Hand-over after the visit to the coastal patrol service

They run patrol ships with a small aft deck and no runway. They want a battery-powered fixed-wing surveillance drone to find and identify vessels beyond the horizon. They would take 30 a year. Their own crews fly and mend them at sea.

What they need:
- 3 h of patrol flight at 75 km/h on an average of 360 W. The charging bench on board is for 44.4 V battery sets.
- Take-off mass 16 kg.
- A 30x zoom day camera and a 640 x 512 thermal camera. The view turns all round without an end stop, and reaches from 15 degrees above the horizon ahead to straight down.
- Command and live video out to 50 km. It must also receive ships' AIS signals.
- If the main batteries fail, it stays steerable for 15 min.

What the ship fixes:
- The launcher pushes the aircraft forward by two round pegs that point down, 14 mm in diameter, 850 mm apart, with at least 20 mm of straight length. It pushes with up to 1000 N.
- The aircraft comes home into a net. The propeller must not cut it.
- Ready to fly, at most 4 m wide and 2.5 m long. The storage rack takes 1.7 m of width, with only those parts off that come off by hand.

Conditions: rain, salt spray, sun on deck, -10 to 35 C. It must stand 3.8 g in gusts and turns.

Service: batteries change without tools. A spare wing or tail part from the ship's store fits any aircraft.

Money: they named EUR 30,000 per aircraft, cameras included. We shouldn't put more than EUR 50,000 into tooling. How and where it is made is up to us.

The designer's answer:

## What the ship and the clock demand

- **Energy:** 360 W x 3 h = 1,080 Wh. With a tenth in reserve that is 1,200 Wh, or 27 Ah at 44.4 V. Two 22.2 V packs of 2.6 kg each in series give this, so a third of the aircraft is battery.
- **Launch:** 1000 N / 16 kg = 62.5 m/s², about 6.4 g aft on everything inside.
- **Wing:** 3.6 m of span and a chord of 320 mm, tapering outboard, give about 1.02 m². At 75 km/h (266 Pa) the lift coefficient is 157 N / (266 x 1.02) = 0.58, well below the 1.2 or so at which such a wing stalls. Using all 4 m would raise the root bending, and the lift doesn't call for it.

## Propeller, camera and net want the same places

| Layout | Verdict |
|---|---|
| Propeller in the nose | a 606 mm disc crosses the forward view and meets the net first |
| Propeller behind the tail | 0.8 kg of drive moves 0.8 m aft; the packs must move 0.12 m forward to balance it |
| Pusher between two booms | nose free for the cameras, drive close to the wing: chosen |

The booms lie 666 mm apart and 155 mm below the shaft. Their axes are 367 mm from it; less 303 mm of blade and 17.5 mm of boom, 47 mm stays clear. The controller brakes the motor before the net, and the blades fold aft on their pins.

A 32 g blade with its centre at about 130 mm pulls 0.032 x 0.130 x 593² = 1.5 kN at full speed. The 4 mm pin carries that in double shear at 58 MPa; its hardened 420 steel takes more than 500.

## A wing for a 1.7 m rack

A one-piece wing doesn't fit the rack. Two halves would put the joint at the root, where I estimate 168 N m at 3.8 g. Three pieces put the joints 590 mm out, where the panel's net lift gives 135 N x 0.55 m = 74 N m.

An aluminium joiner, 21.85 mm square, reaches 159 mm into a 22 mm carbon socket. Its lightening windows are the weak place, at an estimated 125 MPa. A dowel takes the twist, and a hand screw with a cone point draws the panel home. With the panels off, the joiner tips span 1.50 m.

In the centre wing the 25 mm spar tube alone would see 168,000 / 1,042 = 161 MPa. Two carbon caps under the upper skin share that load.

## Skins, with or without lay-up

| Skin | For | Against |
|---|---|---|
| Carbon laminate, 0.4 mm | about 0.7 kg lighter | hand lay-up for 240 shells a year |
| Film over ribs | lightest | tears in the net |
| Polycarbonate, 0.8 mm, thermoformed | quick; eight simple tools | heavier, expands in the sun |

The price decided for polycarbonate, but the mass check at the end overrules it. The polycarbonate shells are bonded to their frames at 45 C, so they stay taut up to that temperature. At -10 C they are stretched by 55 K x 65e-6 x 2,300 MPa = 8 MPa. In the wing, stringers steady them against buckling.

## What each family is made of

| Pieces | Material | Process, and what it asks |
|---|---|---|
| Wing and tail shells | PC; for release, carbon laminate | thermoformed, for release laid up by hand; routed; split in the chord plane to leave the tool |
| Flap, ailerons, elevators | PC | laser-cut, folded hot, welded; flat faces |
| Fuselage | PC tube, 130 x 2 mm | sawn, drilled, routed |
| Nose, tail cone, pylons, fins, saddle, joint ribs, turret shells | PA12 | powder printed; no tools, so seats and bosses are built in |
| Ribs, webs, stringers, bulkheads | plywood, mostly 3 mm | laser-cut, slotted together |
| Spar tube, sockets, caps, booms | carbon | bought, cut to length |
| Joiners, hub, turret housings | aluminium 6061-T6 | milled or turned |
| Battery tray, avionics deck | aluminium 5052 | laser-cut; tray bent |
| Pegs, dowels | stainless 316 | turned |
| Hinges | PET film, 0.1 mm | laser-cut, folded warm |

## From the pegs to the packs

Each peg takes 500 N at the middle of its shaft. If the collar gave no support, the 9.4 mm thread relief would see 500 x 21.5 / 81.5 = 132 MPa, below the 205 MPa yield of 316. The pegs screw into the joiners and seat on the spar tube.

Four M6 bolts join the wing to a printed saddle in the fuselage, which passes on 650 N. The packs push aft with 5.2 x 62.5 = 325 N on a plywood stop, which the saddle backs with a channel and gussets. In the net, a 6 mm front bulkhead stops them.

## Axes: torque needed and given

The control surfaces are sized at 100 km/h (473 Pa), the flap at 75 km/h.

| Axis | Needed | Rated |
|---|---|---|
| Propeller | 300 W at about 4,000 rpm: 0.7 N m | 1.6 N m, peak 2.3 |
| Flap | 266 x 0.98 x 0.075² x 0.5 = 0.73 N m, film 0.07 | 1 N m |
| Ailerons | 473 x 0.668 x 0.059² x 0.4 = 0.44 N m | 1 N m |
| Elevators | 473 x 0.305 x 0.048² x 0.4 = 0.13 N m | 1 N m |
| Pan | 1 kg to 100 deg/s in 0.1 s: 0.04 N m, seal 0.015 | 0.15 N m |
| Tilt | 0.02 N m, two seals 0.03 | 0.15 N m |

The motor drives the propeller directly. The servos have 250:1 gears and push short carbon rods; 1 N m on a 22 mm arm is 45 N.

The turret has direct-drive motors, because gear play would shake a 30x picture. A slip ring lets it pan without end. At launch its 1.1 kg pulls with 69 N, which puts 69 x 97.5 / 16.5 = 408 N on the lower pan bearing, about half its static rating. Foam dampers part it from the propeller's vibration.

## Power, leads and water

A 4S backup pack shares the control supply through diodes: 14.8 V x 0.65 Ah = 9.6 Wh, 29 min at about 20 W. An arming plug closes the control loop of the motor's switch.

Motor power runs along the fuselage's right side, signals mostly along the left. Servo leads pass through holes in the ribs. Sealed plugs at the joints mate as the parts close; one half of each floats in sponge, so that spares fit.

O-rings seal nose and tail cone, foam seals the hatch, and a firewall keeps the motor's cooling air out of the bay. For the 50 km link I take a 12 W radio. With the video processor that makes 16 W, led through an aluminium deck to fins outside: at an estimated 2.3 K/W, 37 K above the air in flight, so 72 C on a 35 C day. Before release, the data sheets of both units must allow that. On deck the radio stays at low power.

## Building and mending it

1. Bond the wing and tail frames, close the shells, hinge the surfaces.
2. Bond saddle, middle bulkhead and hatch frames into the tube; slide in the power deck and battery tray; bond in the front bulkhead; lower the avionics deck through the hatch.
3. Build tail cone and turret on the bench; screw nose and cone to the tube.
4. Bolt on centre wing, booms and tailplane; slide on the panels.
5. Strap in the packs, close the hatch, fit the propeller; the arming plug goes in last.

The hatch has two thumb screws and the packs have hook-and-loop straps. With the nose off, the turret comes out after two screws; a blade comes off after one pin.

## Check against the brief

| Target | Verdict |
|---|---|
| 16 kg | missed: estimated 16.8 kg; polycarbonate and printed nylon cost the difference. The wing and tail shells must become 0.4 mm carbon laminate, about 0.7 kg lighter, and the printed nylon must lose another 0.1 kg; that leaves nothing spare, so the first aircraft must be weighed and balanced afresh |
| 360 W, 3 h | both narrowly missed: estimated 365 W, 1,080 / 365 = 2.96 h. At 16 kg the induced drag falls by at least (165² - 157²) / (266 x 3.14 x 3.6²) = 0.24 N, which at 20.8 m/s saves the missing 5 W; a flight must confirm it, also at -10 C, where the packs give less than their 1,200 Wh |
| 75 km/h | to be tested |
| 44.4 V | met |
| 4 x 2.5 m; rack 1.7 m | met: 3.6 x 2.2 m; 1.50 m |
| Cameras and view | met: endless pan, 20 degrees up to 90 down |
| 50 km link, AIS | to be tested with the carbon shells, because carbon screens radio |
| 15 min without main power | 29 min calculated; to be tested |
| Launcher pegs | met: 14 mm, 850 mm apart, 23 mm straight |
| 1000 N, 3.8 g | to be tested: proof load on the first wing with carbon shells, which at half the thickness buckle sooner between the stringers |
| Net | to be tested |
| Rain, spray, sun on deck, -10 to 35 C | to be tested; the carbon shells get a ply of glass where they meet the aluminium wing bushes, which would otherwise corrode in the spray |
| Batteries without tools | met |
| Spares fit any aircraft | to be tested |
| Price, tooling | not costed; printed nylon, plywood and bought carbon tube serve them, but the hand lay-up of 240 shells a year doesn't, and must be costed first |

Weak spots that stay open:
- The scoop cools the motor sparingly, so the autopilot allows the full 34 A for launch only. The motor's temperature has to be measured, at launch and on patrol.
- The long bonds between the polycarbonate tube and its longerons and saddle shear when the deck is hot, so I make them with an elastic adhesive. From 20 to -10 C a longeron's ends slip by 42e-6 x 30 K x 243 mm = 0.3 mm, but its edges are drawn only 0.03 mm from the tube: the thickness of that bond must be worked out and drawn before release.
- The vent frame's screws bite on only 2 mm of tube wall; its bond must hold it, which a pull test has to show.
- The pull-out of the threaded inserts needs a test on the first root rib and pylon.

The model that follows still has the polycarbonate shells and the heavier nylon. Both changes hold up its release, because the mass, the power and the flight time hang on them. Three things have to be worked out for them first: the lay-up and its price; the frame's fit, since ribs, spars and servo frames must all follow a skin that is 0.4 mm thinner; and where the nylon can be thinned without weakening the joints.

design.py (build123d, millimetres) builds the pieces and their assembly, and ends with product, the parts list, where each made piece names the folder of its shop programs. Its other words: bodies: what moves as one, the first standing still; joins: how the copies of a body hold; joints: a tree, each at 0 in the pose drawn; stops: copies that meet at the end of a range; loops: pins that close a linkage; cables: drawn only; order: each copy with the way it comes from, and how far; show: about six seconds of the product at work; stands: false if it is held, hung or bolted down; mounted: what a wall, door or bench holds; yearly: how many are made in a year; spec: the ratings, loads, sizes and flows of such a product; drives: what moves each axis; tools: tool points with their payload; balances: it walks, flies, swims or balances. Part 1 of 6:

FILE: design.py
"""Nose to +y, right wing to +x."""
import math
from functools import cache

from build123d import *


# ---------------------------------------------------------------- sizes
GLUE = 0.1  # bond line
PLY, SPAR_PLY, SLOT_PLAY = 3, 6, 0.2
SKIN = 0.8
INSIDE = SKIN + GLUE
AXIS_HEIGHT = 178

# Clark Y section: corners of its tangents from the trailing edge over the top, and their radii, in chords
FOIL = [(0, 0), (0.339, 0.085), (0.574, 0.114), (0.748, 0.119), (0.853, 0.109), (0.946, 0.084), (1.022, 0.035), (0.966, 0.01), (0.856, 0), (0, 0)]
FOIL_RADII = [1.3, 2, 1.05, 0.45, 0.3, 0.02, 0.13, 1.6]
EDGE_CUT, EDGE_WELD = 6.5, 0.2  # the sharp edge is cut back to where the two skins meet, and joined there
PARTING_Z, PARTING_SLOPE = 0.87, 0.0365  # wings and tailplane are two moulded shells each, which meet in the plane of the chord, on a bead of adhesive

# Wing: y from the trailing edge, z from the flat underside
WING_Y, WING_Z, INCIDENCE = -5, -101, 2.5
CHORD, CENTRE_HALF, JOINT_X, JOINT_Z, DIHEDRAL = 320, 588, 590, 38, 6
KINK, KINK_EDGE, KINK_CHORD, KINK_BLEND = 1020, 74, 238, 36  # the trailing edge is one straight line
TIP_X, TIP_CHORD, TIP_ROUND = 1205, 143, 8
SPAR_END = KINK - KINK_BLEND
CUT_CORNER, RUN_OUT = 1.6, 15  # the router's corner; a shell is formed so much longer at an open end
TUBE, TUBE_WALL, TUBE_CORNER, TUBE_Y = 25, 1.5, 0.5, 208  # square carbon tube, for 3.8 g in flight
MAIN_SPAR_Y, FRONT_SPAR_Y, BRIDGE = TUBE_Y + TUBE / 2 + GLUE + PLY / 2, 285, 5
CAP, CAP_START, CAP_LENGTH = 4, 12, 970  # carbon caps of the main spars
CAP_Y = MAIN_SPAR_Y + PLY / 2 + GLUE + CAP / 2
CENTRE_CAP_HALF, SCARF, SCARF_TIP = 575, 170, 0.2  # the centre wing's caps run out in a taper over the joiners
PACKERS, PACKER_LENGTH = (90, 197, 446, 535), 80  # they tie those caps to the spar tube
STRINGERS, STRINGER_H = (130, 174, 260), 6  # they keep the upper skin of the centre wing from buckling
# They keep both skins of an outer panel from buckling, in the sun and in flight: y at the root and at the kink
STRINGER_LINES, ROOT_LINE, WEB_LINE, CABLE_LINE = [(134, 163), (178, 193), (254, 257)], (90, 135), (46, 108), (156, 178)
FULL_SPAN, ROOT_SPAN, INNER_SPAN, OUTER_SPAN = (CAP_START, CAP_START + CAP_LENGTH), (CAP_START, 472), (CAP_START, 525), (590, CAP_START + CAP_LENGTH)
CENTRE_RIBS, PANEL_RIBS = (150, 245, 400), (160, 320, 474.5, 650, 815, 972)
CABLE_Y, CABLE_Z, CABLE_HOLE = 160, 20, 12
JOINER, JOINER_START, JOINER_REACH = 21.85, 408, 160
JOINER_WINDOWS, JOINER_WINDOW = (472, 535), (56, 14)
JOINER_OUTER_WINDOWS = (58, 121)
PEG_X, PEG_D, PEG_LENGTH, PEG_COLLAR, PEG_THREAD, PEG_HOLE = 425, 14, 31, 24, 12, 12.5
LOCK_X, LOCK_Y, DOWEL_Z, DOWEL_D, DOWEL_IN, DOWEL_OUT = 20, 266, 17, 8, 20, 30
LOCK_LEAN, LOCK_FLANGE, LOCK_GRIP = 9, (34, 3.5), (30, 9, 9)  # the wing screw stands square to the skin
LOCK_SEAT, LOCK_LENGTH, LOCK_TIP = 16, 18, 2.5  # the insert's face and the screw's point lie so far from the dowel's axis
LOCK_D, LOCK_CONE, LOCK_BOSS = 6, 2.5, 18  # the screw's thread, the length of its point, and the boss round its insert
DOWEL_GROOVE, LOCK_DRAW = (4.4, 1.6), 0.6  # diameter and width of its root; it lies so far inboard of the screw
ROOT_BOLT_X, ROOT_BOLTS, ROOT_BUSH_D, ROOT_SHANK, ROOT_FLANGE = 24, (106, 241), 10, 40, (20, 2)
BOOM_BOLTS, TAIL_BOLTS = (108, 241), (102, 167)
WASHER_D, WASHER_T, WASHER_SUNK = 26, 4.5, 2
CUP_D, CUP_FLOOR = 30, 2  # a cup round each washer of the tailplane is bonded to the skin, and keeps the rain out
SHANK_D, SHORT_SHANK, LONG_SHANK, SHANK_GAP = 8, 28, 38, 1.5  # a load washer's shank stops short of its insert, so that the bolt clamps the joint
DISC_SPRING = (8.2, 16, 0.9)  # DIN 2093 A 16, flat at 1.3 N m on the bolt; it keeps the preload as the nylon settles
INSERTS = {5: (6.4, 9.5, 8, 1), 6: (8, 10, 9.5, 1.3)}  # headed heat-set inserts: hole, length, head, its height
PLUG_D, PLUG_LENGTH, LOOM_D, LOOM_Z, FLOAT = 14, 12, 20, 34, 1.5  # one half of each connector floats in a sponge sleeve
KEY_FLAT = 1  # every connector half and its seat have a flat so deep, toward the nose

# Control surfaces
HINGE_SHARE, HINGE_DROP, HINGE_GAP, HINGE_LEAN, FOLD_R = 0.25, 3, 1.05, 35, 1.6
STRIP_T, STRIP_LEG, STRIP_R = 0.1, 6.5, 0.95  # polyester hinge film, glued by its legs only; full travel strains the fold by 1.1%
FLAP_HALF, NOTCH_WIDTH, NOTCH_END, END_GAP = 490, 46, 48, 1.5
AILERON = (477.5, 1145)
FLAP_SERVO, AILERON_SERVO, ELEVATOR_SERVO = 85, 560, 75
# Servo bay: y from the hinge line, z from the underside
SERVO_Y, SERVO_Z, ARM, ARM_X, ARM_T, PIN_D = 50, 9.5, 22, 13, 2.5, 3
LINK_BALL, LINK_WIDTH, LINK_HEAD = 6.5, 5, (9.5, 3.4)  # M3 ball link
BAY_Y, COVER, FRAME_Z, LUG_Z = 59.5, (50, 63), 1, 5
LUG_HOLES = [(-3, 38.5), (-3, 80.5)]
COVER_HOLES = [(x, y) for x in (-21.5, 21.5) for y in (32, 87)]

# Booms and tail
BOOM_X, BOOM_Z, BOOM_D, BOOM_FRONT, BOOM_LENGTH, POD_D = 333, -155, 35, 140, 1000, 39
BOOM_KEY = (4, 8)  # width and length of the slot in each end
TAIL_Y, TAIL_Z, TAIL_INCIDENCE, TAIL_CHORD, TAIL_HALF = -1070, 98.5, -4, 210, 307  # set to trim in cruise with the elevators neutral
TAIL_TIP_X, TAIL_TIP_ROUND, TAIL_TIP_CORNER, TAIL_HARDPOINT = 343, 14, 36, 20
TAIL_RIBS, TAIL_SPAR_Y, TAIL_CABLE_Y, TAIL_CABLE_Z, TAIL_LEAD_Z = (-220, -130, 0, 130, 220), 152, 132, 13, 18
FIN_ROWS = [(TAIL_Z, -1047, -884, 18), (-102, -1024, -822, 25), (-150, -1018, -786, 30), (-171, -1015, -782, 24), (-178, -1008, -790, 9)]  # z, trailing edge, leading edge, thickness

# Fuselage: y from 5 ahead of the wing's trailing edge, angles from the top toward the right
BODY_R, BODY_WALL, BODY_REAR, BODY_FRONT = 65, 2, -103, 678
BORE_R = BODY_R - BODY_WALL
HATCH_Y, HATCH_LENGTH, HATCH_ANGLE, HATCH_CORNER, HATCH_GAP, HATCH_SCREW, HATCH_SCREW_HOLE = 268, 520, 120, 12, 0.6, 230, 4.6
HATCH_LAP, HATCH_LAND, HATCH_GROOVE, HATCH_FRAME_R, HATCH_SEAL_R, HATCH_SEAL_T = 6, 8, (1.2, 6.8), 58.8, 60.2, 4  # from the edge of the opening
HATCH_ARCH_R, HATCH_ARCH = 55.8, 130  # the frame is deeper round each end
HATCH_THUMB, CLIP_GROOVE, HATCH_INSERT_R = (14, 6, 3.2), 0.65, 57.3  # length, thread, the clip's groove
SEAL_WASHER_T, SEAL_WASHER_SET = 1, 0.8
# The avionics' heat leaves by the deck, a tongue through the left flank, and fins in the slipstream
COOLER_Y, COOLER_LENGTH, COOLER_X, COOLER_Z, COOLER_BASE, COOLER_FIN, COOLER_SLOTS = 191, 80, -66.6, -11, 3, (1.6, 14), 5
TONGUE_X, TONGUE_T, TONGUE_SCREWS, THERMAL_PAD_T = -34, 4, [(-40, 160), (-40, 226)], 0.5
MESH_ANGLES, MESH_Y, MESH_HOLE, MESH_PITCH, MESH_GRID = (41, 103), 598, 1.6, 2.5, (19, 39)
MESH_T, MESH_BORDER = 0.5, 2.5  # each panel's plain border lies in a rebate under the frame
FRAME_T, FRAME_RIM, FRAME_BEVEL = 2, 6.5, 1
VENT_WINDOWS = [(angle, MESH_Y, 34, 94, 4) for angle in MESH_ANGLES]
BODY_WINDOWS = [(180, 199, 78, 226, 4), (-105, COOLER_Y, 6.5, COOLER_LENGTH + 4, 2), *VENT_WINDOWS]  # angle, y, degrees wide, length, corner
GRILLE_SCREWS = [(sum(MESH_ANGLES) / 2, MESH_Y + k * 50) for k in (-1, 0, 1)]
END_SCREWS, END_SCREW_IN, END_SPIGOT, SEAL_IN = (38, 103, 160, -160, -103, -38), 6, 20, 16.5
LINER_IN, LINER_LENGTH, LINER_R, LINER_LEAD, SEAL_ROOT = 10.5, 10, 61.3, (0.8, 2.5), 59.3  # each O-ring seals in a liner behind the screws, and never touches their holes
CORD, CORD_GROOVE = 2.5, 3.4  # of the O-rings
WHIP_Y, STUB_Y, MAST_Y, SHORT_MAST_Y, ANTENNA_HOLE = -71, -53, 610, 640, 6.5
BASE_WIDTH, FOOT_D, BASE_T, ANTENNA_STUD_LENGTH = 24, 18, 2, 10
ARMING_Y, ARMING_ANGLE, ARMING_SEAT_D = 525, 123, 24
ARMING_D, ARMING_DEPTH, ARMING_FLANGE, ARMING_THREAD = 11, 12, (16, 1), (8, 6)  # a key socket for the power switch's control line
SWITCH, SWITCH_X = (10, 86, 22), 51.7  # the power switch lies in the right cable hooks
DRAINS, DRAIN_D = (20, 66, 335, 530), 3  # for what gets in while the hatch is off
BODY_HOLES = [(0, WHIP_Y, ANTENNA_HOLE), (180, STUB_Y, ANTENNA_HOLE), (0, MAST_Y, ANTENNA_HOLE), (0, SHORT_MAST_Y, ANTENNA_HOLE), (ARMING_ANGLE, ARMING_Y, ARMING_D + 0.4),
              *[(180, y, DRAIN_D) for y in DRAINS], *[(a, y, 1.7) for a, y in GRILLE_SCREWS], *[(a, y, 3.4) for a in END_SCREWS for y in (BODY_REAR + END_SCREW_IN, BODY_FRONT - END_SCREW_IN)]]  # angle, y, diameter
BULKHEADS, PACK_STOP_Y, DECK_Z, DECK_WIDTH = (-79.5, 56.5, 654), 240.5, -11, 92
NOSE_PLUG, NOSE_PLUG_X, NOSE_PLUG_Z = (12, 26, 16), 48.5, 6  # the nose unplugs at the front bulkhead
DECK_FRONT, DECK_SCREW_Y, DECK_POST, BUFFER_T, HOOKS = 235, 226, (14, 220), 3, (330, 400)
POWER_TABS, AVIONICS_TABS = [(-25, 14), (25, 14)], [(0, 24)]  # x, width
TRAY_Z, TRAY_T, TRAY_WIDTH, TRAY_SIDE, TRAY_ENDS, TRAY_BEND, TRAY_HOLE, PAD_T = -40, 1, 85, 15, (243, 650), 1.5, 3.6, 3
TRAY_NOTCH = (32, 40)  # room behind the arming socket: from this x, and so long
TRAY_POST_X, SADDLE_POST_Y, CRADLES = 24, 265, (445, 620)
TRAY_SCREWS = [(x, y) for y in (SADDLE_POST_Y, *CRADLES) for x in (-TRAY_POST_X, TRAY_POST_X)]
DECK_SCREWS = [(x, DECK_SCREW_Y) for x in (-TRAY_POST_X, TRAY_POST_X)]
FUSE, FUSE_X, FUSE_Y, FUSE_HOLES, FUSE_TERMINAL = (16, 48, 16), 37, 196, (-10, 10), 18
FUSE_SCREWS = [(side * FUSE_X, FUSE_Y + y) for side in (-1, 1) for y in FUSE_HOLES]
BATTERY, BATTERY_Y, STRAPS = (79.6, 200, 76), (345, 548), (298, 477)  # the packs balance it at 29% of the chord
PACK_SOCKET_X, PACK_SOCKET_Y, PACK_LOOP = (-32, -12), (-98, -82), (18, 40, 17.5)  # the lifting loop's width, length and height
PACK_BUFFER, PACK_BUFFER_Z = (50, 24, 4), 2  # squeezed to 3, they take up the packs' end play
BUTTRESS_X, BUTTRESS_Y, BUTTRESS_TOP, GUSSET = (15.5, 19), (218.5, 221), 14, (165, -28)  # a channel that backs the battery stop to its top; its gussets' toe and height
BACKUP, BACKUP_Z, BACKUP_STRAP = (30, 17, 75), -44, (16, 28)  # the backup pack stands in that channel
BOARD, BOARD_Y, BOARD_T, BOARD_CORNER, SPACER = (92, 128), -12, 1.6, 3, 6
BOARD_HOLES = [(x, y) for x in (-41, 41) for y in (-59, 59)]
BOARD_PLUGS = {"battery": (25, 52), "motor": (25, -44), "avionics": (-22, 56), "backup": (5, 57), "payload": (-40.5, 4), "right": (-42, -16), "left": (-42, -36), "flap": (-42, -49)}
XT60_PITCH, XT30_PITCH = 7.2, 5  # AMASS XT60 and XT30
PILOT_Y, RADIO_Y, AIS_Y, VIDEO_Y, VIDEO, ISOLATOR = 98, 174, -8, 186, (60, 32, 12), 8
PILOT_HOLES = [(x, y) for x in (-31, 31) for y in (-25, 25)]
GIMBAL_HOLES, RADIO_HOLES, AIS_HOLES = [(-16, -16), (16, 16)], [(x, y) for x in (-23, 23) for y in (-34, 34)], [(0, -24), (0, 24)]
VIDEO_HOLES = [(-24, 0), (24, 0)]
NOSE_ROWS = [(BODY_FRONT, 65, -65, 65), (700, 64.8, -64.8, 64.8), (725, 64.3, -64.3, 64.3), (755, 63.3, -63.2, 63.1), (785, 61.8, -61.4, 61.3), (815, 59.6, -58.8, 58.8), (845, 56.5, -54.8, 55.6), (870, 52.5, -49, 52.4),
             (895, 46.3, -39.5, 48.4), (915, 39.2, -28, 44.3), (930, 32, -16.5, 40.3), (942, 24.3, -5, 36), (949, 18, 3, 32.5), (953, 12.6, 8.5, 29.7), (955, 8.5, 12, 27.5)]  # y, half width, bottom, top
NOSE_WALL, NOSE_SEAM, PITOT_Z, PITOT_TIP, VENT_Y, VENT_Z = 1.8, 696, 20, 1130, 873, 52

# Tail cone and drive
CONE_SHOULDER, CONE_BLEND, CONE_ANGLE, CONE_END, CONE_WALL = -148, 8, 15, -290, 2
CONE_SCREWS, CONE_SCREW_Y, RING_END, FIREWALL = (38, 142, -142, -38), -120, -126, 1.6
FLUTE_PITCH, FLUTE_FLANK = 36, 22  # V flutes all round but on the keel, with a ridge between each two
FLUTE_ROWS = [(-154, -0.3), (-238, 6.5), (-288, -0.2)]  # y, depth of the root
SINK_Y, SINK_LENGTH, SINK_Z, SINK_BASE, SINK_SLOTS, SINK_SLOT, SINK_FIN = -154, 76, 43, 4, 7, 4.2, 2.4
SINK_WIDTH, SINK_SCREWS = SINK_SLOTS * (SINK_SLOT + SINK_FIN) + SINK_FIN, (-18, 18)
CONTROLLER = (36, 58, 13)
MOUNT_Y, MOUNT_D, MOUNT_T, MOUNT_CIRCLE, MOTOR_CIRCLE, MOUNT_BORE, MOUNT_PILOT = -286, 51, 6, 43, 30, 14, 18.8
FLANGE_D, FLANGE_T, MOUNT_WASHER = 54, 1.5, (3.2, 7, 0.6)  # mount and flange clamp the cone's end wall; DIN 6796 washers keep the preload
INLET_Y, INLET, SCOOP_R, SCOOP_HALF, SCOOP_Y = -150, (30, 44), 72, 16, (-186, -122)  # ram air for the motor, from underneath
OUTLET_Y, OUTLET, OUTLETS = -262, (7, 36), (-9.5, 0, 9.5)  # it leaves under the motor
LEAD_Z, LEADS = 38, [(-12, 3), (5, 4.2), (14, 4.2)]  # through the firewall: x and diameter
GUARD_Y, GUARD_Z, GUARD_WIDTHS, GUARD_ANGLE = (-270, -226), (25.8, 29), (13.4, 9.8), FLUTE_PITCH / 2  # a trough for the phase leads, under a ridge
PROP_Y, PROP_ANGLE, SHAFT_D, SHAFT_FLAT = -307, 2, 8, 3.5
HUB_HALF, HUB_WIDTH, HUB_FRONT, HUB_BACK, BLADE_PIN_X, BLADE_PIN, LUG_R, LUG_T, FORK_R, HUB_CORNER = 39, 18, 8, -7, 32, 4, 6, 8, 1.6, 2
BLADE_PIN_HEAD, BLADE_PIN_THREAD = (7, 3), (3, 6)
BLADE_ROWS = [(10, 6.5, 9, 0, 0), (17, 10, 8.5, 25, 0), (28, 21, 7.2, 38, 0.3), (42, 33.5, 6, 36, 1), (60, 39.5, 5.2, 32, 1.8), (85, 38.5, 4.6, 26, 3.2), (115, 34.5, 4, 21, 5), (150, 30, 3.4, 17, 6.5),
              (185, 26, 2.9, 14, 7), (215, 22, 2.4, 13, 6), (240, 17.5, 2, 12, 2.5), (256, 12.5, 1.6, 11, -1.5), (266, 8, 1.3, 11, -5), (271, 4, 1, 11, -7)]  # from the pin, chord, thickness, pitch, lead of the chord's middle
BLADE_CAMBER, BLADE_OPEN = 0.035, (3, 0)  # in chords; how far each blade stands off its folding stop
SPINNER = [(27, 14), (25.4, -3), (20.5, -23), (13, -44), (6, -57)]  # radius, y from the blade pins

# Turret: from the middle of the ball
TURRET_Y, TURRET_Z, PAN, TILT = 845, -98, 172, -24
BALL_R, BALL_HALF, BALL_WALL, BALL_SPLIT, YOKE_R, CHEEK_X, NECK_D, NECK_TOP, YOKE_LIP = 62, 36, 2, -22, 66, 50, 100, 72, 43
BEZEL_D, BEZEL_H, DIMPLE_X, DIMPLE_D = 47, 0.5, 44.5, 8
CHEEK_WALL, CHEEK_PLAY, DIMPLE_SEAT, DIMPLE_FLOOR = 1.3, 0.2, 43.5, 1.5  # each cheek is one shell over the yoke; its screws lie deep in its dimples
BALL_POSTS = [(x, z) for x in (-22, 22) for z in (-39, 39)]
ZOOM_Y, ZOOM_Z, THERMAL_PAD, THERMAL_Z = -2.5, 6, 3, -30  # the thermal camera looks out below the yoke
ZOOM_LENS, THERMAL_LENS, WINDOW_LEDGE, WINDOW_T, DAY_FLARE = 32, 26, 1.5, 2, 35  # both ports pass their lens's whole field
STATOR_BORE, STATOR_D, STATOR_H, MAGNET_BORE, MAGNET_D, MAGNET_H, REBATE, CHEEK_BORE = 30, 42, 7, 43, 49, 10, 1.2, 54
DISC_CIRCLE, TILT_CIRCLE, PAN_CIRCLE = 30, 62, 76
TILT_BEARING, PAN_BEARING = (10, 19, 5), (17, 26, 5)  # 6800 and 6803
TRUNNION_DISC, TILT_SEAT, TILT_FLOAT, TRUNNION_END, TILT_FLANGE = 3.5, 7, 1.5, 22, (70, 2.5)
SPINDLE_DISC, PAN_SEATS, SPINDLE_END, PAN_FLANGE, NUT_H = 5, (6.5, 23), 38, (92, 16, 19), 5
DAMPER_D, DAMPER_T, DAMPER_SET, SLEEVE_D, SLEEVE_FLANGE = 14, 6, 4.4, 6, 1  # the turret bounces at 30 Hz and rocks at 9, well under the propeller's 55 to 95
LIP_SEAL, RUNNING_GAP, SHROUD_PILOT, SHROUD_Z = (56, 3), 1.2, 52, 0.8  # outside and width, on the rim of each rotor disc
CAP_REBATE, CAP_GASKET, CAP_GAP = (37, 1.2), (3, 2), 0.2  # radius and depth; width and thickness
PLATE_T, PLATE_LUG_X, PLATE_LUG_Z, PLATE_LUG, NOSE_EAR = 3, 36, 10, 5, 4  # the turret comes out whole, once two screws in the nose are out
PLATE_BORE, PLATE_SKIRT, PLATE_SEAL_ROOT, BOOT_WIDTH = 48, 4, 49.5, 3  # an O-ring round the plate and a boot under it keep the slipstream out of the nose
TRIM_RADII, TRIM_T, TRIM_ARC = (15, 26), 5, 220  # it balances the tilt motor about the pan axis
BALL_WEIGHT, BALL_WEIGHT_Z = (40, 11, 6), 15.5  # on the zoom camera's back, it balances lenses and windows about the tilt axis
TILT_RANGE, OVERRUN, DOG_HALF, STOP_T, GASKET_T, GASKET_SET, GASKET_IN, LID_WASHER = (-90, 20), 5, 10, 6, 4, 2.7, (2.2, 5.7), 0.5

SIDES = (1, -1)
UP, DOWN, RIGHT, LEFT, AHEAD, AFT = (0, 0, 1), (0, 0, -1), (1, 0, 0), (-1, 0, 0), (0, 1, 0), (0, -1, 0)
CUT, KEEP = Mode.SUBTRACT, Mode.INTERSECT


# ---------------------------------------------------------------- features
def block(xs, ys, zs, mode=Mode.ADD):
    with Locations((sum(xs) / 2, sum(ys) / 2, sum(zs) / 2)):
        Box(abs(xs[1] - xs[0]), abs(ys[1] - ys[0]), abs(zs[1] - zs[0]), mode=mode)


def boss(at, way, d, length, mode=Mode.ADD):
    with Locations(Plane(at, z_dir=way)):
        Cylinder(d / 2, length, align=(Align.CENTER, Align.CENTER, Align.MIN), mode=mode)


def bore(at, way, d, length):
    boss(at, way, d, length, CUT)


def keyed(plane, d, length, mode=Mode.ADD):
    """A round with a flat toward the plane's y."""
    with BuildSketch(plane) as section:
        Circle(d / 2)
        with Locations((0, d / 2 - KEY_FLAT)):
            Rectangle(d, d, align=(Align.CENTER, Align.MIN), mode=CUT)
    extrude(section.sketch, length, dir=plane.z_dir, mode=mode)


def spun(points, axis=Axis.Z, mode=Mode.ADD):
    """Revolves (radius, place along the axis) about Z or Y."""
    with BuildSketch(Plane.XZ if axis == Axis.Z else Plane.XY) as profile:
        Polygon(*points, align=None)
    revolve(profile.sketch, axis, mode=mode)


def ring(circle, count, start=0):
    return [(circle / 2 * math.cos(a), circle / 2 * math.sin(a)) for a in (math.radians(start + 360 * k / count) for k in range(count))]


def plus(half):
    return (-half, half)


def facing(at, way):
    """A place whose z points that way."""
    return Plane(at, z_dir=way).location


def mirrored(shape):
    with BuildPart() as part:
        add(shape)
        mirror(about=Plane.YZ, mode=Mode.REPLACE)
    return part.part


# ---------------------------------------------------------------- wing sections
def centre_station(x=0):
    return 0, CHORD


def panel_station(x):
    """Trailing edge and chord; outboard of the kink, as if the taper went on."""
    return KINK_EDGE * x / KINK, CHORD + (KINK_CHORD - CHORD) * x / KINK


def tip_station(x):
    """Outboard of the kink the leading edge is raked back, through a bend."""
    rake = (panel_station(TIP_X)[1] - TIP_CHORD) / (TIP_X - KINK)
    edge, chord = panel_station(x)
    return edge, chord - rake * (x - KINK if x > KINK + KINK_BLEND else max(x - KINK + KINK_BLEND, 0) ** 2 / (4 * KINK_BLEND))


def tail_station(x=0):
    return 0, TAIL_CHORD


def foil(station):
    edge, chord = station
    return [Vector(edge - EDGE_CUT + u * (chord + EDGE_CUT), w * (chord + EDGE_CUT)) for u, w in FOIL], [r * (chord + EDGE_CUT) for r in FOIL_RADII]


def hinge_point(station):
    edge, chord = station
    run = HINGE_SHARE * (chord + EDGE_CUT)
    return Vector(edge - EDGE_CUT + run, run * FOIL[1][1] / FOIL[1][0] - HINGE_DROP)


def wedge(station):
    """The section of a control surface: its front leans back from the hinge."""
    sharp, hinge, lean, slope = Vector(station[0] - EDGE_CUT, 0), hinge_point(station), math.tan(math.radians(HINGE_LEAN)), FOIL[1][1] / FOIL[1][0]
    foot = hinge.X - HINGE_GAP * math.hypot(1, lean) - hinge.Y * lean
    height = slope * (foot - sharp.X) / (1 - slope * lean)
    return [sharp, Vector(foot + height * lean, height), Vector(foot, 0), sharp], [FOLD_R, FOLD_R]


def outline(section, wall, aft):
    """A section's contour, wall inside its skin and cut off at y = aft: a start, three points for each arc, an end."""
    corners, radii = section
    ways = [(b - a).normalized() for a, b in zip(corners, corners[1:])]
    inward = [Vector(w.Y, -w.X) for w in ways]
    ends = [p + w * ((aft - p.X) / w.X) for p, w in ((corners[0] + inward[0] * wall, ways[0]), (corners[-1] + inward[-1] * wall, ways[-1]))]
    points = []
    for k, r in enumerate(radii):
        centre = corners[k + 1] - ways[k] * r * math.tan(math.radians(ways[k].get_angle(ways[k + 1])) / 2) + inward[k] * r
        points += [centre - n.normalized() * (r - wall) for n in (inward[k], inward[k] + inward[k + 1], inward[k + 1])]
    return [ends[0], *points, ends[1]]


def contour(points, x):
    spots = [Vector(x, p.X, p.Y) for p in points]
    arcs = [Edge.make_three_point_arc(*spots[k:k + 3]) for k in range(1, len(spots) - 1, 3)]
    lines = [Edge.make_line(*spots[k:k + 2]) for k in range(0, len(spots), 3)]
    return [edge for pair in zip(lines, arcs) for edge in pair] + [lines[-1]]


def profile(section, x, wall=0.0):
    """The closed outline at x; one that lies inside a skin ends where it is 1.2 thick."""
    edges = contour(outline(section, wall, section[0][0].X + (5 + 8.2 * wall if wall > 0 else EDGE_CUT)), x)
    return Wire([*edges, Edge.make_line(edges[-1] @ 1, edges[0] @ 0)])


def closed_shell(stations, xs):
    """A control surface: a torsion box, welded along its trailing edge."""
    for wall, weld, mode in ((0, -EDGE_WELD, Mode.ADD), (SKIN, EDGE_WELD / 4, CUT)):
        runs = [contour(outline(wedge(station), wall, station[0] + weld), x) for station, x in zip(stations, xs)]
        add(Solid.make_loft([Wire([*edges, Edge.make_line(edges[-1] @ 1, edges[0] @ 0)]) for edges in runs], ruled=True), mode=mode)


def prism(section, x0, x1, wall=0.0):
    return Solid.extrude(Face(profile(section, x0, wall)), (x1 - x0, 0, 0))


@cache
def crossing(station, y, wall=0.0):
    """Where the section is at y: its lower point, its upper point, and the normal there."""
    hits = []
    for edge in profile(foil(station), 0, wall).edges():
        if min((edge @ 0).Y, (edge @ 1).Y) <= y < max((edge @ 0).Y, (edge @ 1).Y):
            low, high = (0, 1) if (edge @ 0).Y < (edge @ 1).Y else (1, 0)
            for _ in range(24):
                mid = (low + high) / 2
                low, high = (mid, high) if (edge @ mid).Y < y else (low, mid)
            hits.append((edge @ low, edge % low))
    (under, _), (over, way) = sorted(hits, key=lambda hit: hit[0].Z)
    return under, over, Vector(0, -way.Z, way.Y) * math.copysign(1, way.Y)


def top(station, y):
    return crossing(station, y, INSIDE)[1].Z


def bolt_seat(station, x, y):
    """The seat of a load washer, square to the upper skin."""
    _, point, normal = crossing(station, y)
    return Plane(point + Vector(x, 0, 0) - normal * WASHER_SUNK, x_dir=RIGHT, z_dir=normal)


def bolt_foot(station, x, y):
    """The head of that bolt's insert, a gap below the washer's shank."""
    seat = bolt_seat(station, x, y)
    return seat.offset(-SHANK_GAP - (LONG_SHANK if seat.origin.Z > SHORT_SHANK else SHORT_SHANK))


def bolt_hole(seat):
    """For a load washer's shank, and for its flange on the disc spring."""
    bore(seat.origin - seat.z_dir * DISC_SPRING[2], seat.z_dir, WASHER_D + 0.4, 10)
    bore(seat.origin, -seat.z_dir, SHANK_D + 0.3, 45)


def bolt_exit(station, y):
    """Where the washer's shank passes the flat underside."""
    seat = bolt_seat(station, 0, y)
    return seat.offset(-seat.origin.Z / seat.z_dir.Z).origin.Y


def stringer_seat(y, station=centre_station(), upper=True):
    """The back of a stringer, square to the skin."""
    under, over, normal = crossing(station, y, INSIDE)
    return Plane(over if upper else under, x_dir=RIGHT, z_dir=normal if upper else DOWN).location


def line_y(line, x):
    return line[0] + (line[1] - line[0]) * x / KINK


def bay(a, b, x):
    """The frame of a servo bay under the hinge line from a to b, and the hinge's height in it."""
    point = a + (b - a) * ((x - a.X) / (b.X - a.X))
    way = (b - a).normalized() * math.copysign(1, b.X - a.X)
    up = way.cross(Vector(UP).cross(way)).normalized()
    return Plane(point - up * point.Z, x_dir=way, z_dir=up).location, point.Z


def hinge_at(station, x):
    return Vector(x, *tuple(hinge_point(station))[:2])


FLAP_LINE = [hinge_at(centre_station(), x) for x in plus(FLAP_HALF)]
AILERON_LINE = {side: [hinge_at(panel_station(x), side * x) for x in AILERON] for side in SIDES}
ELEVATOR_LINE = [hinge_at(tail_station(), x) for x in plus(TAIL_HALF)]
FLAP_SPAR_Y, ELEVATOR_SPAR_Y = FLAP_LINE[0].Y + HINGE_GAP, ELEVATOR_LINE[0].Y + HINGE_GAP
FLAP_BAY, AILERON_BAY, ELEVATOR_BAYS = bay(*FLAP_LINE, FLAP_SERVO), {s: bay(*AILERON_LINE[s], s * AILERON_SERVO) for s in SIDES}, [bay(*ELEVATOR_LINE, s * ELEVATOR_SERVO) for s in SIDES]
FLAP_OPENING, AILERON_OPENING = FLAP_HALF + END_GAP, (AILERON[0] - END_GAP, AILERON[1] + END_GAP)
ELEVATOR_SPAN = TAIL_HALF - 1.5 * END_GAP
ELEVATOR_X = (ELEVATOR_SPAN + END_GAP) / 2
AILERON_SPAR = (AILERON_OPENING[0] + 0.3, AILERON_OPENING[1] - 0.3)
TIP_RIB, TAIL_END_RIB = AILERON_OPENING[1] + PLY / 2, TAIL_HALF + PLY / 2
AILERON_RIBS, HORN_RIBS = (AILERON[0] + PLY / 2, AILERON[1] - PLY / 2), {s: AILERON_SERVO + s * (ARM_X + PLY / 2) for s in SIDES}
TUBE_Z = INSIDE + TUBE / 2
# The stringers of an outer panel: line, span, under the upper skin. Two of the lower ones stop at the servo's frame
PANEL_STRINGERS = {"Stringer": [*[(line, FULL_SPAN, True) for line in STRINGER_LINES], (STRINGER_LINES[2], FULL_SPAN, False)], "Root stringer": [(ROOT_LINE, ROOT_SPAN, upper) for upper in (True, False)],
                   "Inner stringer": [(line, INNER_SPAN, False) for line in STRINGER_LINES[:2]], "Outer stringer": [(line, OUTER_SPAN, False) for line in STRINGER_LINES[:2]]}
JOINT_PORT = {s: Pos(0, CABLE_Y, DOWEL_Z) * Rot(0, 90 * s, 0) for s in SIDES}
LOCK = {s: Pos(s * LOCK_X, LOCK_Y, DOWEL_Z) * Rot(-LOCK_LEAN, 0, 0) for s in SIDES}
BAY_CORNER, SLEEVE_BORE = 3.3, PLUG_D + 2 * (FLOAT + GLUE)


def aileron_spar_y(x):
    return hinge_point(panel_station(x)).X + HINGE_GAP


# ---------------------------------------------------------------- frames
AIR = Pos(0, 0, AXIS_HEIGHT)
WING_SEAT = Pos(0, WING_Y, WING_Z) * Rot(INCIDENCE, 0, 0)
PANEL_SEAT = {s: Pos(s * JOINT_X, 0, JOINT_Z) * Rot(0, -s * DIHEDRAL, 0) * Pos(0, 0, -JOINT_Z) for s in SIDES}
TAIL_SEAT = Pos(0, TAIL_Y, TAIL_Z) * Rot(TAIL_INCIDENCE, 0, 0)
WING, TAIL = AIR * WING_SEAT, AIR * TAIL_SEAT
PANEL = {s: WING * PANEL_SEAT[s] for s in SIDES}
MOTOR = AIR * Pos(0, MOUNT_Y + MOUNT_T, 0) * Rot(90, 0, 0)
GUARD = AIR * Rot(0, GUARD_ANGLE, 0)
PROP = AIR * Pos(0, PROP_Y, 0) * Rot(0, -PROP_ANGLE, 0)
BLADES = [PROP * Rot(0, a, 0) * Pos(BLADE_PIN_X, 0, 0) for a in (0, 180)]
TURRET = AIR * Pos(0, TURRET_Y, TURRET_Z)
YOKE = TURRET * Rot(0, 0, PAN)
BALL = YOKE * Rot(TILT, 0, 0)
PAN_BASE, SPINDLE = TURRET * Pos(0, 0, NECK_TOP), YOKE * Pos(0, 0, NECK_TOP)
CHEEK_SEAT = [Plane((s * BALL_HALF, 0, 0), x_dir=UP, z_dir=(s, 0, 0)).location for s in SIDES]
CHEEKS, TRUNNIONS = [YOKE * seat for seat in CHEEK_SEAT], [BALL * seat for seat in CHEEK_SEAT]
CHEEK_FACE = CHEEK_X - BALL_HALF
BAYS = [WING * FLAP_BAY[0], *(PANEL[s] * AILERON_BAY[s][0] for s in SIDES), *(TAIL * place for place, _ in ELEVATOR_BAYS)]
HINGE_HEIGHTS = [FLAP_BAY[1], *(AILERON_BAY[s][1] for s in SIDES), *(height for _, height in ELEVATOR_BAYS)]


def on_body(angle, y, r=BODY_R):
    """A place on the fuselage, z outward."""
    return Rot(0, angle, 0) * Pos(0, y, r)


# ---------------------------------------------------------------- skins and control surfaces
def parting(sweep=0):
    """The plane in which two shells meet, through a trailing edge of that sweep."""
    normal = Vector(1, sweep, 0).cross(Vector(0, 1, PARTING_SLOPE))
    return Plane((0, 0, PARTING_Z), x_dir=(normal.Z, 0, -normal.X), z_dir=normal)


PARTING, PANEL_PARTING = parting(), {side: parting(side * KINK_EDGE / KINK) for side in SIDES}


def shell_section(x, station, wall):
    """The outer or the inner face of the shells at x."""
    edges = contour(outline(foil(station), wall, station[0] + wall), x)
    return Wire([*edges, Edge.make_line(edges[-1] @ 1, edges[0] @ 0)])


def flattened(section, plane, fullness):
    """Drawn in along z, toward a parting plane."""
    a, b = ((fullness - 1) * n / plane.z_dir.Z for n in (plane.z_dir.X, plane.z_dir.Y))
    return section.transform_geometry(Matrix([[1, 0, 0, 0], [0, 1, 0, 0], [a, b, fullness, (1 - fullness) * PARTING_Z]]))


def rounded_tip(start, station, reach, corner, wall, plane=PARTING):
    """Its leading edge turns back by corner."""
    sections = []
    for angle in map(math.radians, range(0, 81, 16)):
        x = start + (reach - wall) * math.sin(angle)
        edge, chord = station(x)
        sections.append(flattened(shell_section(x, (edge, chord - corner * (1 - math.cos(angle))), wall), plane, math.cos(angle)))
    return Solid.make_loft(sections)


@cache
def centre_body(wall, beyond=0):
    with BuildPart() as part:
        extrude(Face(shell_section(0, centre_station(), wall)), CENTRE_HALF + beyond, both=True)
    return part.part


@cache
def panel_body(wall, beyond=0):
    """The right outer panel, from its root through the bend of its leading edge to its tip."""
    spans = ((-beyond, SPAR_END), (SPAR_END, KINK, KINK + KINK_BLEND), (KINK + KINK_BLEND, TIP_X))
    lofts = [Solid.make_loft([shell_section(x, tip_station(x), wall) for x in xs], ruled=len(xs) == 2) for xs in spans]
    with BuildPart() as part:
        add(rounded_tip(TIP_X, tip_station, TIP_ROUND, TIP_ROUND, wall, PANEL_PARTING[1]).fuse(*lofts, glue=True))
    return part.part


@cache
def tail_body(wall):
    tip = rounded_tip(TAIL_TIP_X, tail_station, TAIL_TIP_ROUND, TAIL_TIP_CORNER, wall)
    with BuildPart() as part:
        add(Solid.extrude(Face(shell_section(-TAIL_TIP_X, tail_station(), wall)), (2 * TAIL_TIP_X, 0, 0)).fuse(tip, tip.mirror(Plane.YZ), glue=True))
    return part.part


def cutouts(plane, station, upper, xs, bays, holes):
    """What is routed out of a shell, seen square to its parting plane: the opening of its control surface between xs, its servo bays, and holes (x, y, diameter)."""
    def seen(x, y):
        spot = plane.to_local_coords(crossing(station(x), y, SKIN / 2)[upper] + Vector(x, 0, 0))
        return Vector(spot.X, spot.Y)

    corners = [seen(x, hinge_point(station(x)).X + HINGE_GAP) for x in xs]
    with BuildSketch(mode=Mode.PRIVATE) as plan:
        Polygon(*[(corner.X, station(x)[0] - 4) for corner, x in zip(corners, xs)], *[(corner.X, corner.Y) for corner in corners[::-1]], align=None)
        fillet(plan.vertices(), CUT_CORNER)
        for place in bays:
            centre, way = (place * Pos(0, BAY_Y, 0)).position, Plane(place).x_dir
            with Locations(seen(centre.X, centre.Y)):
                RectangleRounded(COVER[0] + 0.6, COVER[1] + 0.6, BAY_CORNER, rotation=math.degrees(math.atan2(way.Y, way.X)))
        for x, y, d in holes:
            with Locations(seen(x, y)):
                Circle(d / 2)
    return plan.sketch


def bolt_openings(station, ys, upper):
    """For the load washers above, and for their shanks below."""
    return [(s * BOOM_X, y, WASHER_D + 0.8) if upper else (s * BOOM_X, bolt_exit(station, y), SHANK_D + 1.4) for s in SIDES for y in ys]


def centre_cutouts(upper):
    holes = [*bolt_openings(centre_station(), BOOM_BOLTS, upper), *[(s * ROOT_BOLT_X, y, ROOT_BUSH_D + 0.8) for s in SIDES for y in ROOT_BOLTS]]
    holes += [(0, CABLE_Y, LOOM_D + 2 * FLOAT + 0.8)] if upper else [(s * x, y, d) for s in SIDES for x, y, d in ((BOOM_X, CABLE_Y, PLUG_D), (PEG_X, TUBE_Y, PEG_COLLAR + 1))]
    return cutouts(PARTING, centre_station, upper, plus(FLAP_OPENING), [] if upper else [FLAP_BAY[0]], holes)


def panel_cutouts(upper):
    return cutouts(PANEL_PARTING[1], panel_station, upper, AILERON_OPENING, [] if upper else [AILERON_BAY[1][0]], [(LOCK_X, LOCK_Y + 3, 9)] if upper else [])


def tail_cutouts(upper):
    holes = bolt_openings(tail_station(), TAIL_BOLTS, upper) + ([] if upper else [(s * BOOM_X, TAIL_CABLE_Y, PLUG_D) for s in SIDES])
    return cutouts(PARTING, tail_station, upper, plus(TAIL_HALF), [] if upper else [place for place, _ in ELEVATOR_BAYS], holes)


def half_shell(outside, inside, plane, upper, openings):
    """Bonded to its frame at 45 C, so that it stays taut in the sun."""
    with BuildPart() as part:
        add(outside)
        split(bisect_by=plane, keep=Keep.TOP if upper else Keep.BOTTOM)
        add(inside, mode=CUT)
        extrude(plane.location * openings, 50, both=True, mode=CUT)
    return part.part


def centre_shell(upper):
    return half_shell(centre_body(0), centre_body(SKIN, RUN_OUT), PARTING, upper, centre_cutouts(upper))


def make_centre_skin():
    return centre_shell(True)


def make_centre_lower_skin():
    return centre_shell(False)


@cache
def panel_shell(upper):
    return half_shell(panel_body(0), panel_body(SKIN, RUN_OUT), PANEL_PARTING[1], upper, panel_cutouts(upper))


def make_right_panel_skin():
    return panel_shell(True)


def make_left_panel_skin():
    return mirrored(panel_shell(True))


def make_right_panel_lower_skin():
    return panel_shell(False)


def make_left_panel_lower_skin():
    return mirrored(panel_shell(False))


def tail_shell(upper):
    return half_shell(tail_body(0), tail_body(SKIN), PARTING, upper, tail_cutouts(upper))


def make_tail_skin():
    return tail_shell(True)


def make_tail_lower_skin():
    return tail_shell(False)


def boom_notch(x):
    with BuildSketch(Plane.XY.offset(-5)) as notch:
        with Locations((x, 0)):
            SlotOverall(2 * NOTCH_END, NOTCH_WIDTH, rotation=90)
    extrude(notch.sketch, 30, mode=CUT)


def make_flap():
    with BuildPart() as part:
        closed_shell([centre_station()] * 2, plus(FLAP_HALF))
        for side in SIDES:
            boom_notch(side * BOOM_X)
    return part.part


def make_notch_liner():
    with BuildPart() as part:
        add(prism(wedge(centre_station()), *plus(NOTCH_WIDTH / 2 + 2), INSIDE))
        boom_notch(0)
    return part.part


@cache
def make_right_aileron():
    with BuildPart() as part:
        closed_shell([panel_station(x) for x in AILERON], AILERON)
    return part.part


def make_left_aileron():
    return mirrored(make_right_aileron())


def make_elevator():
    with BuildPart() as part:
        closed_shell([tail_station()] * 2, plus(ELEVATOR_SPAN / 2))
    return part.part


def wedge_rib(station):
    with BuildPart() as part:
        add(prism(wedge(station), *plus(PLY / 2), INSIDE + 0.05))
    return part.part


def make_flap_rib():
    return wedge_rib(centre_station())


def make_aileron_inner_rib():
    return wedge_rib(panel_station(AILERON_RIBS[0]))


def make_right_horn_rib():
    return wedge_rib(panel_station(HORN_RIBS[1]))


def make_left_horn_rib():
    return wedge_rib(panel_station(HORN_RIBS[-1]))


def make_aileron_outer_rib():
    return wedge_rib(panel_station(AILERON_RIBS[1]))


def make_elevator_rib():
    return wedge_rib(tail_station())


STRIP_LENGTHS = {"flap": 2 * FLAP_HALF - 4, "aileron": AILERON[1] - AILERON[0] - 4, "elevator": ELEVATOR_SPAN - 4}

def hinge_strip(length):
    """A film folded about the hinge axis: one leg on the spar, one on the control surface, and the fold left free."""
    with BuildPart() as part:
        with BuildSketch(Plane.YZ):
            with BuildLine():
                fold = CenterArc((0, 0), STRIP_R, 0, 180 - HINGE_LEAN)
                PolarLine(fold @ 0, STRIP_LEG, -90)
                PolarLine(fold @ 1, STRIP_LEG, -90 - HINGE_LEAN)
            trace(line_width=STRIP_T)
        extrude(amount=length / 2, both=True)
    return part.part


def make_flap_hinge():
    return hinge_strip(STRIP_LENGTHS["flap"])


def make_aileron_hinge():
    return hinge_strip(STRIP_LENGTHS["aileron"])


def make_elevator_hinge():
    return hinge_strip(STRIP_LENGTHS["elevator"])


# ---------------------------------------------------------------- ribs and spars
def tube_notch():
    block(plus(50), (TUBE_Y - TUBE / 2 - GLUE, TUBE_Y + TUBE / 2 + GLUE), (-1, INSIDE + TUBE + GLUE), CUT)


def spar_slot(station, y, thickness):
    block(plus(50), (y - thickness / 2 - GLUE, y + thickness / 2 + GLUE), (-1, top(station, y) - BRIDGE), CUT)


CENTRE_CAP_Y = [MAIN_SPAR_Y - PLY / 2 + CAP / 2 - k * (CAP + GLUE) for k in (1, 2)]
CENTRE_CAP_Z = top(centre_station(), CENTRE_CAP_Y[1]) - CAP / 2
NOTCH_Z, ROOT_HARDPOINT, BOOM_HARDPOINT, FLAP_BAY_RIB = INSIDE + TUBE + GLUE, 16, 30, FLAP_OPENING + PLY / 2
RIB_HOLES = [(112, 13, 16), (246, 17, 22), (282, 16, 18)]


def centre_rib(thickness, aft, lightened):
    with BuildPart() as part:
        add(prism(foil(centre_station()), *plus(thickness / 2), INSIDE))
        block(plus(50), (-10, aft), (-1, 40), CUT)
        tube_notch()
        block(plus(50), (TUBE_Y, MAIN_SPAR_Y + PLY / 2 + GLUE), (-1, NOTCH_Z), CUT)
        block(plus(50), (CENTRE_CAP_Y[1] - CAP / 2 - GLUE, CENTRE_CAP_Y[0] + CAP / 2 + GLUE), (CENTRE_CAP_Z - CAP / 2 - GLUE, 40), CUT)
        with Locations(*map(stringer_seat, STRINGERS)):
            Box(100, PLY + 2 * GLUE, 2 * (STRINGER_H + GLUE), mode=CUT)
        for y, z, d in [(CABLE_Y, CABLE_Z, CABLE_HOLE), *lightened]:
            bore((-50, y, z), RIGHT, d, 100)
    return part.part


def make_centre_rib():
    return centre_rib(PLY, FLAP_SPAR_Y + PLY + GLUE, RIB_HOLES)


def make_flap_bay_rib():
    return centre_rib(PLY, -5, RIB_HOLES)


HARDPOINT_HOLES = [(90, 11, 14), (135, 12, 16), (183, 14, 18), (274, 16, 22), (299, 15, 16)]


def make_root_hardpoint():
    with BuildPart() as part:
        add(centre_rib(ROOT_HARDPOINT, FLAP_SPAR_Y + PLY + GLUE, HARDPOINT_HOLES))
        for y in ROOT_BOLTS:
            bore((0, y, -1), UP, ROOT_BUSH_D + 2 * GLUE, 45)
    return part.part


def make_boom_hardpoint():
    with BuildPart() as part:
        add(centre_rib(BOOM_HARDPOINT, FLAP_SPAR_Y + PLY + GLUE, [(136, 12, 16), *HARDPOINT_HOLES[2:]]))
        for side in SIDES:
            for span in ((125, CABLE_Y - 11), (CABLE_Y + 11, TUBE_Y - 16), (257, CHORD)):
                block((side * 5, side * BOOM_HARDPOINT / 2), span, (0, 40), CUT)
        for y in BOOM_BOLTS:
            bolt_hole(bolt_seat(centre_station(), 0, y))
        keyed(Plane(Pos(0, CABLE_Y, 0)), SLEEVE_BORE, INSIDE + PLUG_LENGTH, CUT)
        bore((0, CABLE_Y, 0), UP, 11, CABLE_Z)
    return part.part


def make_loom_seat():
    """Lies between the root hardpoints, and clocks the wing's socket."""
    with BuildPart() as part:
        block(plus(ROOT_BOLT_X - ROOT_HARDPOINT / 2 - GLUE), plus(LOOM_D / 2 + 6), (0, PLY))
        keyed(Plane.XY, LOOM_D + 2 * GLUE, PLY, CUT)
    return part.part


SWEEP_ROOM = 0.3  # in a square-cut notch, for a strip that crosses the rib at a slant


def panel_rib(k):
    x = PANEL_RIBS[k]
    station = panel_station(x + PLY / 2)
    with BuildPart() as part:
        add(prism(foil(station), *plus(PLY / 2), INSIDE + 0.05))
        if x > AILERON_OPENING[0]:
            block(plus(50), (0, aileron_spar_y(x + PLY / 2) + PLY + GLUE), (-1, 40), CUT)
        elif x < PANEL_RIBS[1]:
            tube_notch()
            block(plus(50), (TUBE_Y, MAIN_SPAR_Y), (-1, INSIDE + TUBE + GLUE), CUT)
        block(plus(50), (MAIN_SPAR_Y - PLY / 2 - GLUE, CAP_Y + CAP / 2 + GLUE), (-1, top(station, MAIN_SPAR_Y) - BRIDGE), CUT)
        spar_slot(station, FRONT_SPAR_Y, PLY)
        if x < ROOT_SPAN[1]:
            spar_slot(station, line_y(WEB_LINE, x), PLY + SWEEP_ROOM)
        with Locations(*[stringer_seat(line_y(line, x), station, upper) for rows in PANEL_STRINGERS.values() for line, span, upper in rows if span[0] < x < span[1]]):
            Box(10, PLY + 2 * GLUE + SWEEP_ROOM, 2 * (STRINGER_H + GLUE), mode=CUT)
        y = line_y(CABLE_LINE, x)
        bore((-5, y, top(station, y) / 2 + 0.5), RIGHT, 16, 10)
    return part.part


def make_first_panel_rib():
    return panel_rib(0)


def make_second_panel_rib():
    return panel_rib(1)


def make_third_panel_rib():
    return panel_rib(2)


def make_fourth_panel_rib():
    return panel_rib(3)


def make_fifth_panel_rib():
    return panel_rib(4)


def make_sixth_panel_rib():
    return panel_rib(5)


def make_tip_rib():
    """Closes the aileron's opening."""
    x = TIP_RIB + PLY / 2
    with BuildPart() as part:
        add(prism(foil(tip_station(x)), *plus(PLY / 2), INSIDE + 0.05))
        for y, d in ((165, 10), (190, 11), (215, 10)):
            bore((-5, y, top(tip_station(x), y) / 2 + 0.5), RIGHT, d, 10)
    return part.part


def tail_rib(aft):
    with BuildPart() as part:
        add(prism(foil(tail_station()), *plus(PLY / 2), INSIDE))
        block(plus(50), (-10, aft), (-1, 40), CUT)
        spar_slot(tail_station(), TAIL_SPAR_Y, SPAR_PLY)
        for y, z, d in ((100, 11, 12), (TAIL_CABLE_Y, TAIL_CABLE_Z, 14), (178, 12, 12)):
            bore((-5, y, z), RIGHT, d, 10)
    return part.part


def make_tail_rib():
    return tail_rib(ELEVATOR_SPAR_Y + PLY + GLUE)


def make_tail_end_rib():
    """Closes the elevators' opening."""
    return tail_rib(-5)


def washer_cups():
    """Their rims follow the upper skin, into the rounding of the right tip."""
    with BuildPart() as part:
        for y in TAIL_BOLTS:
            seat = bolt_seat(tail_station(), 0, y).offset(-DISC_SPRING[2] - CUP_FLOOR)
            boss(seat.origin, seat.z_dir, CUP_D, 10)
        add(Pos(-BOOM_X, 0, 0) * tail_body(INSIDE), mode=KEEP)
    return part.part


@cache
def make_tail_hardpoint():
    """Stands over the right fin, and takes its two bolts and its socket."""
    with BuildPart() as part:
        add(prism(foil(tail_station()), *plus(TAIL_HARDPOINT / 2), INSIDE))
        for side in SIDES:
            for span in ((0, TAIL_BOLTS[0] - 12), (TAIL_BOLTS[1] + 12, TAIL_CHORD)):
                block((side * 2, side * TAIL_HARDPOINT / 2), span, (0, 40), CUT)
        add(washer_cups())
        for y in TAIL_BOLTS:
            bolt_hole(bolt_seat(tail_station(), 0, y))
        keyed(Plane(Pos(0, TAIL_CABLE_Y, 0)), SLEEVE_BORE, INSIDE + PLUG_LENGTH, CUT)
        bore((0, TAIL_CABLE_Y, 0), UP, 11, TAIL_LEAD_Z)
        bore((-TAIL_HARDPOINT, TAIL_CABLE_Y, TAIL_LEAD_Z), RIGHT, 6, 2 * TAIL_HARDPOINT)
    return part.part


def make_left_tail_hardpoint():
    return mirrored(make_tail_hardpoint())


def spar(rows, thickness, slots=()):
    """A web through rows (x, bottom, top), with a slot (x, floor, width) under each rib's bridge."""
    with BuildPart() as part:
        with BuildSketch(Plane.XZ):
            Polygon(*[(x, low) for x, low, _ in (rows[0], rows[-1])], *[(x, high) for x, _, high in rows[::-1]], align=None)
            for x, floor, width in slots:
                with Locations((x, floor - GLUE)):
                    Rectangle(width + 2 * GLUE, 20, align=(Align.CENTER, Align.MIN), mode=CUT)
        extrude(amount=thickness / 2, both=True)
    return part.part


ROOT_RIB = 10


def panel_spar(y, thickness):
    rows = [(x, crossing(panel_station(x), y + thickness / 2, INSIDE)[0].Z, min(top(panel_station(x), y + s * thickness / 2) for s in SIDES)) for x in (ROOT_RIB + GLUE, *PANEL_RIBS, SPAR_END)]
    return spar(rows, thickness, [(x, top(panel_station(x + PLY / 2), y) - BRIDGE, PLY) for x in PANEL_RIBS])


def make_main_spar():
    return panel_spar(MAIN_SPAR_Y, PLY)


def make_centre_web():
    """Ties the spar tube to the two caps under the upper skin."""
    ribs = [(ROOT_BOLT_X, ROOT_HARDPOINT), (BOOM_X, BOOM_HARDPOINT), *[(x, PLY) for x in (*CENTRE_RIBS, FLAP_BAY_RIB)]]
    rows = [(x, INSIDE, top(centre_station(), MAIN_SPAR_Y - PLY / 2)) for x in plus(CENTRE_HALF - ROOT_RIB - GLUE)]
    return spar(rows, PLY, [(side * x, NOTCH_Z, width) for side in SIDES for x, width in ribs])


def stringer(span):
    return spar([(x, -STRINGER_H, 0) for x in plus((span[1] - span[0]) / 2)], PLY)


def make_stringer():
    return stringer(FULL_SPAN)


def make_root_stringer():
    return stringer(ROOT_SPAN)


def make_inner_stringer():
    return stringer(INNER_SPAN)


def make_outer_stringer():
    return stringer(OUTER_SPAN)


WEB_SWEEP = math.degrees(math.atan2(WEB_LINE[1] - WEB_LINE[0], KINK))


def make_trailing_web():
    """Holds both skins where they lie too close for two stringers."""
    run = 1 / math.cos(math.radians(WEB_SWEEP))
    rows = [(x * run, INSIDE, top(panel_station(x), line_y(WEB_LINE, x) - PLY / 2)) for x in ROOT_SPAN]
    return spar(rows, PLY, [(x * run, top(panel_station(x + PLY / 2), line_y(WEB_LINE, x)) - BRIDGE, PLY + SWEEP_ROOM) for x in PANEL_RIBS[:2]])


def make_spar_cap():
    with BuildPart() as part:
        block((0, CAP_LENGTH), plus(CAP / 2), plus(CAP / 2))
    return part.part


def make_centre_cap():
    """Scarfed at both ends, so that it takes up its load by degrees."""
    with BuildPart() as part:
        with BuildSketch(Plane.XZ):
            end = [(CENTRE_CAP_HALF, -CAP / 2), (CENTRE_CAP_HALF, SCARF_TIP - CAP / 2), (CENTRE_CAP_HALF - SCARF, CAP / 2)]
            Polygon(*end, *[(-x, z) for x, z in end[::-1]], align=None)
        extrude(amount=CAP / 2, both=True)
    return part.part


def make_cap_packer():
    """Stands on edge between the spar tube and the caps, so that its veneers are sheared in their own plane."""
    return spar([(x, NOTCH_Z, CENTRE_CAP_Z - CAP / 2 - GLUE) for x in plus(PACKER_LENGTH / 2)], SPAR_PLY)


def make_front_spar():
    return panel_spar(FRONT_SPAR_Y, PLY)


AILERON_SWEEP = math.degrees(math.atan2(aileron_spar_y(KINK) - aileron_spar_y(0), KINK))


def make_aileron_spar():
    xs = (AILERON_SPAR[0], SPAR_END, KINK + 2 * KINK_BLEND, AILERON_SPAR[1])
    return spar([((x - xs[0]) / math.cos(math.radians(AILERON_SWEEP)), INSIDE, top(tip_station(x), aileron_spar_y(x))) for x in xs], PLY)


def make_flap_spar():
    return spar([(x, INSIDE, top(centre_station(), FLAP_SPAR_Y)) for x in plus(FLAP_OPENING - GLUE)], PLY)


def make_elevator_spar():
    return spar([(x, INSIDE, top(tail_station(), ELEVATOR_SPAR_Y)) for x in plus(TAIL_HALF - GLUE)], PLY)


def make_tail_spar():
    height = min(top(tail_station(), TAIL_SPAR_Y + s * SPAR_PLY / 2) for s in SIDES)
    return spar([(x, INSIDE, height) for x in plus(BOOM_X - TAIL_HARDPOINT / 2 - GLUE)], SPAR_PLY, [(x, top(tail_station(), TAIL_SPAR_Y) - BRIDGE, PLY) for x in (*TAIL_RIBS, *plus(TAIL_END_RIB))])


SOCKET_LENGTH = PANEL_RIBS[1] - PLY / 2 - GLUE


def square_tube(x0, x1):
    with BuildPart() as part:
        with BuildSketch(Plane.YZ.offset(x0)):
            RectangleRounded(TUBE, TUBE, TUBE_CORNER)
            Rectangle(TUBE - 2 * TUBE_WALL, TUBE - 2 * TUBE_WALL, mode=CUT)
        extrude(amount=x1 - x0)
    return part.part


def make_spar_tube():
    with BuildPart() as part:
        add(square_tube(*plus(CENTRE_HALF)))
        for side in SIDES:
            bore((side * PEG_X, 0, 0), DOWN, PEG_HOLE, TUBE)
    return part.part


def make_joiner_socket():
    """Its bore is that of the mandrel it is wrapped on, so that any panel fits any joiner."""
    return square_tube(0, SOCKET_LENGTH)


JOINER_KNEE = JOINT_X + (JOINT_Z - TUBE_Z) * math.tan(math.radians(DIHEDRAL / 2))
JOINER_INNER, JOINER_LEAD = JOINER_KNEE - JOINER_START, 1.5
JOINER_SLOTS = [(x - JOINER_KNEE, 0) for x in JOINER_WINDOWS] + [(x, DIHEDRAL) for x in JOINER_OUTER_WINDOWS]  # from the knee, slope
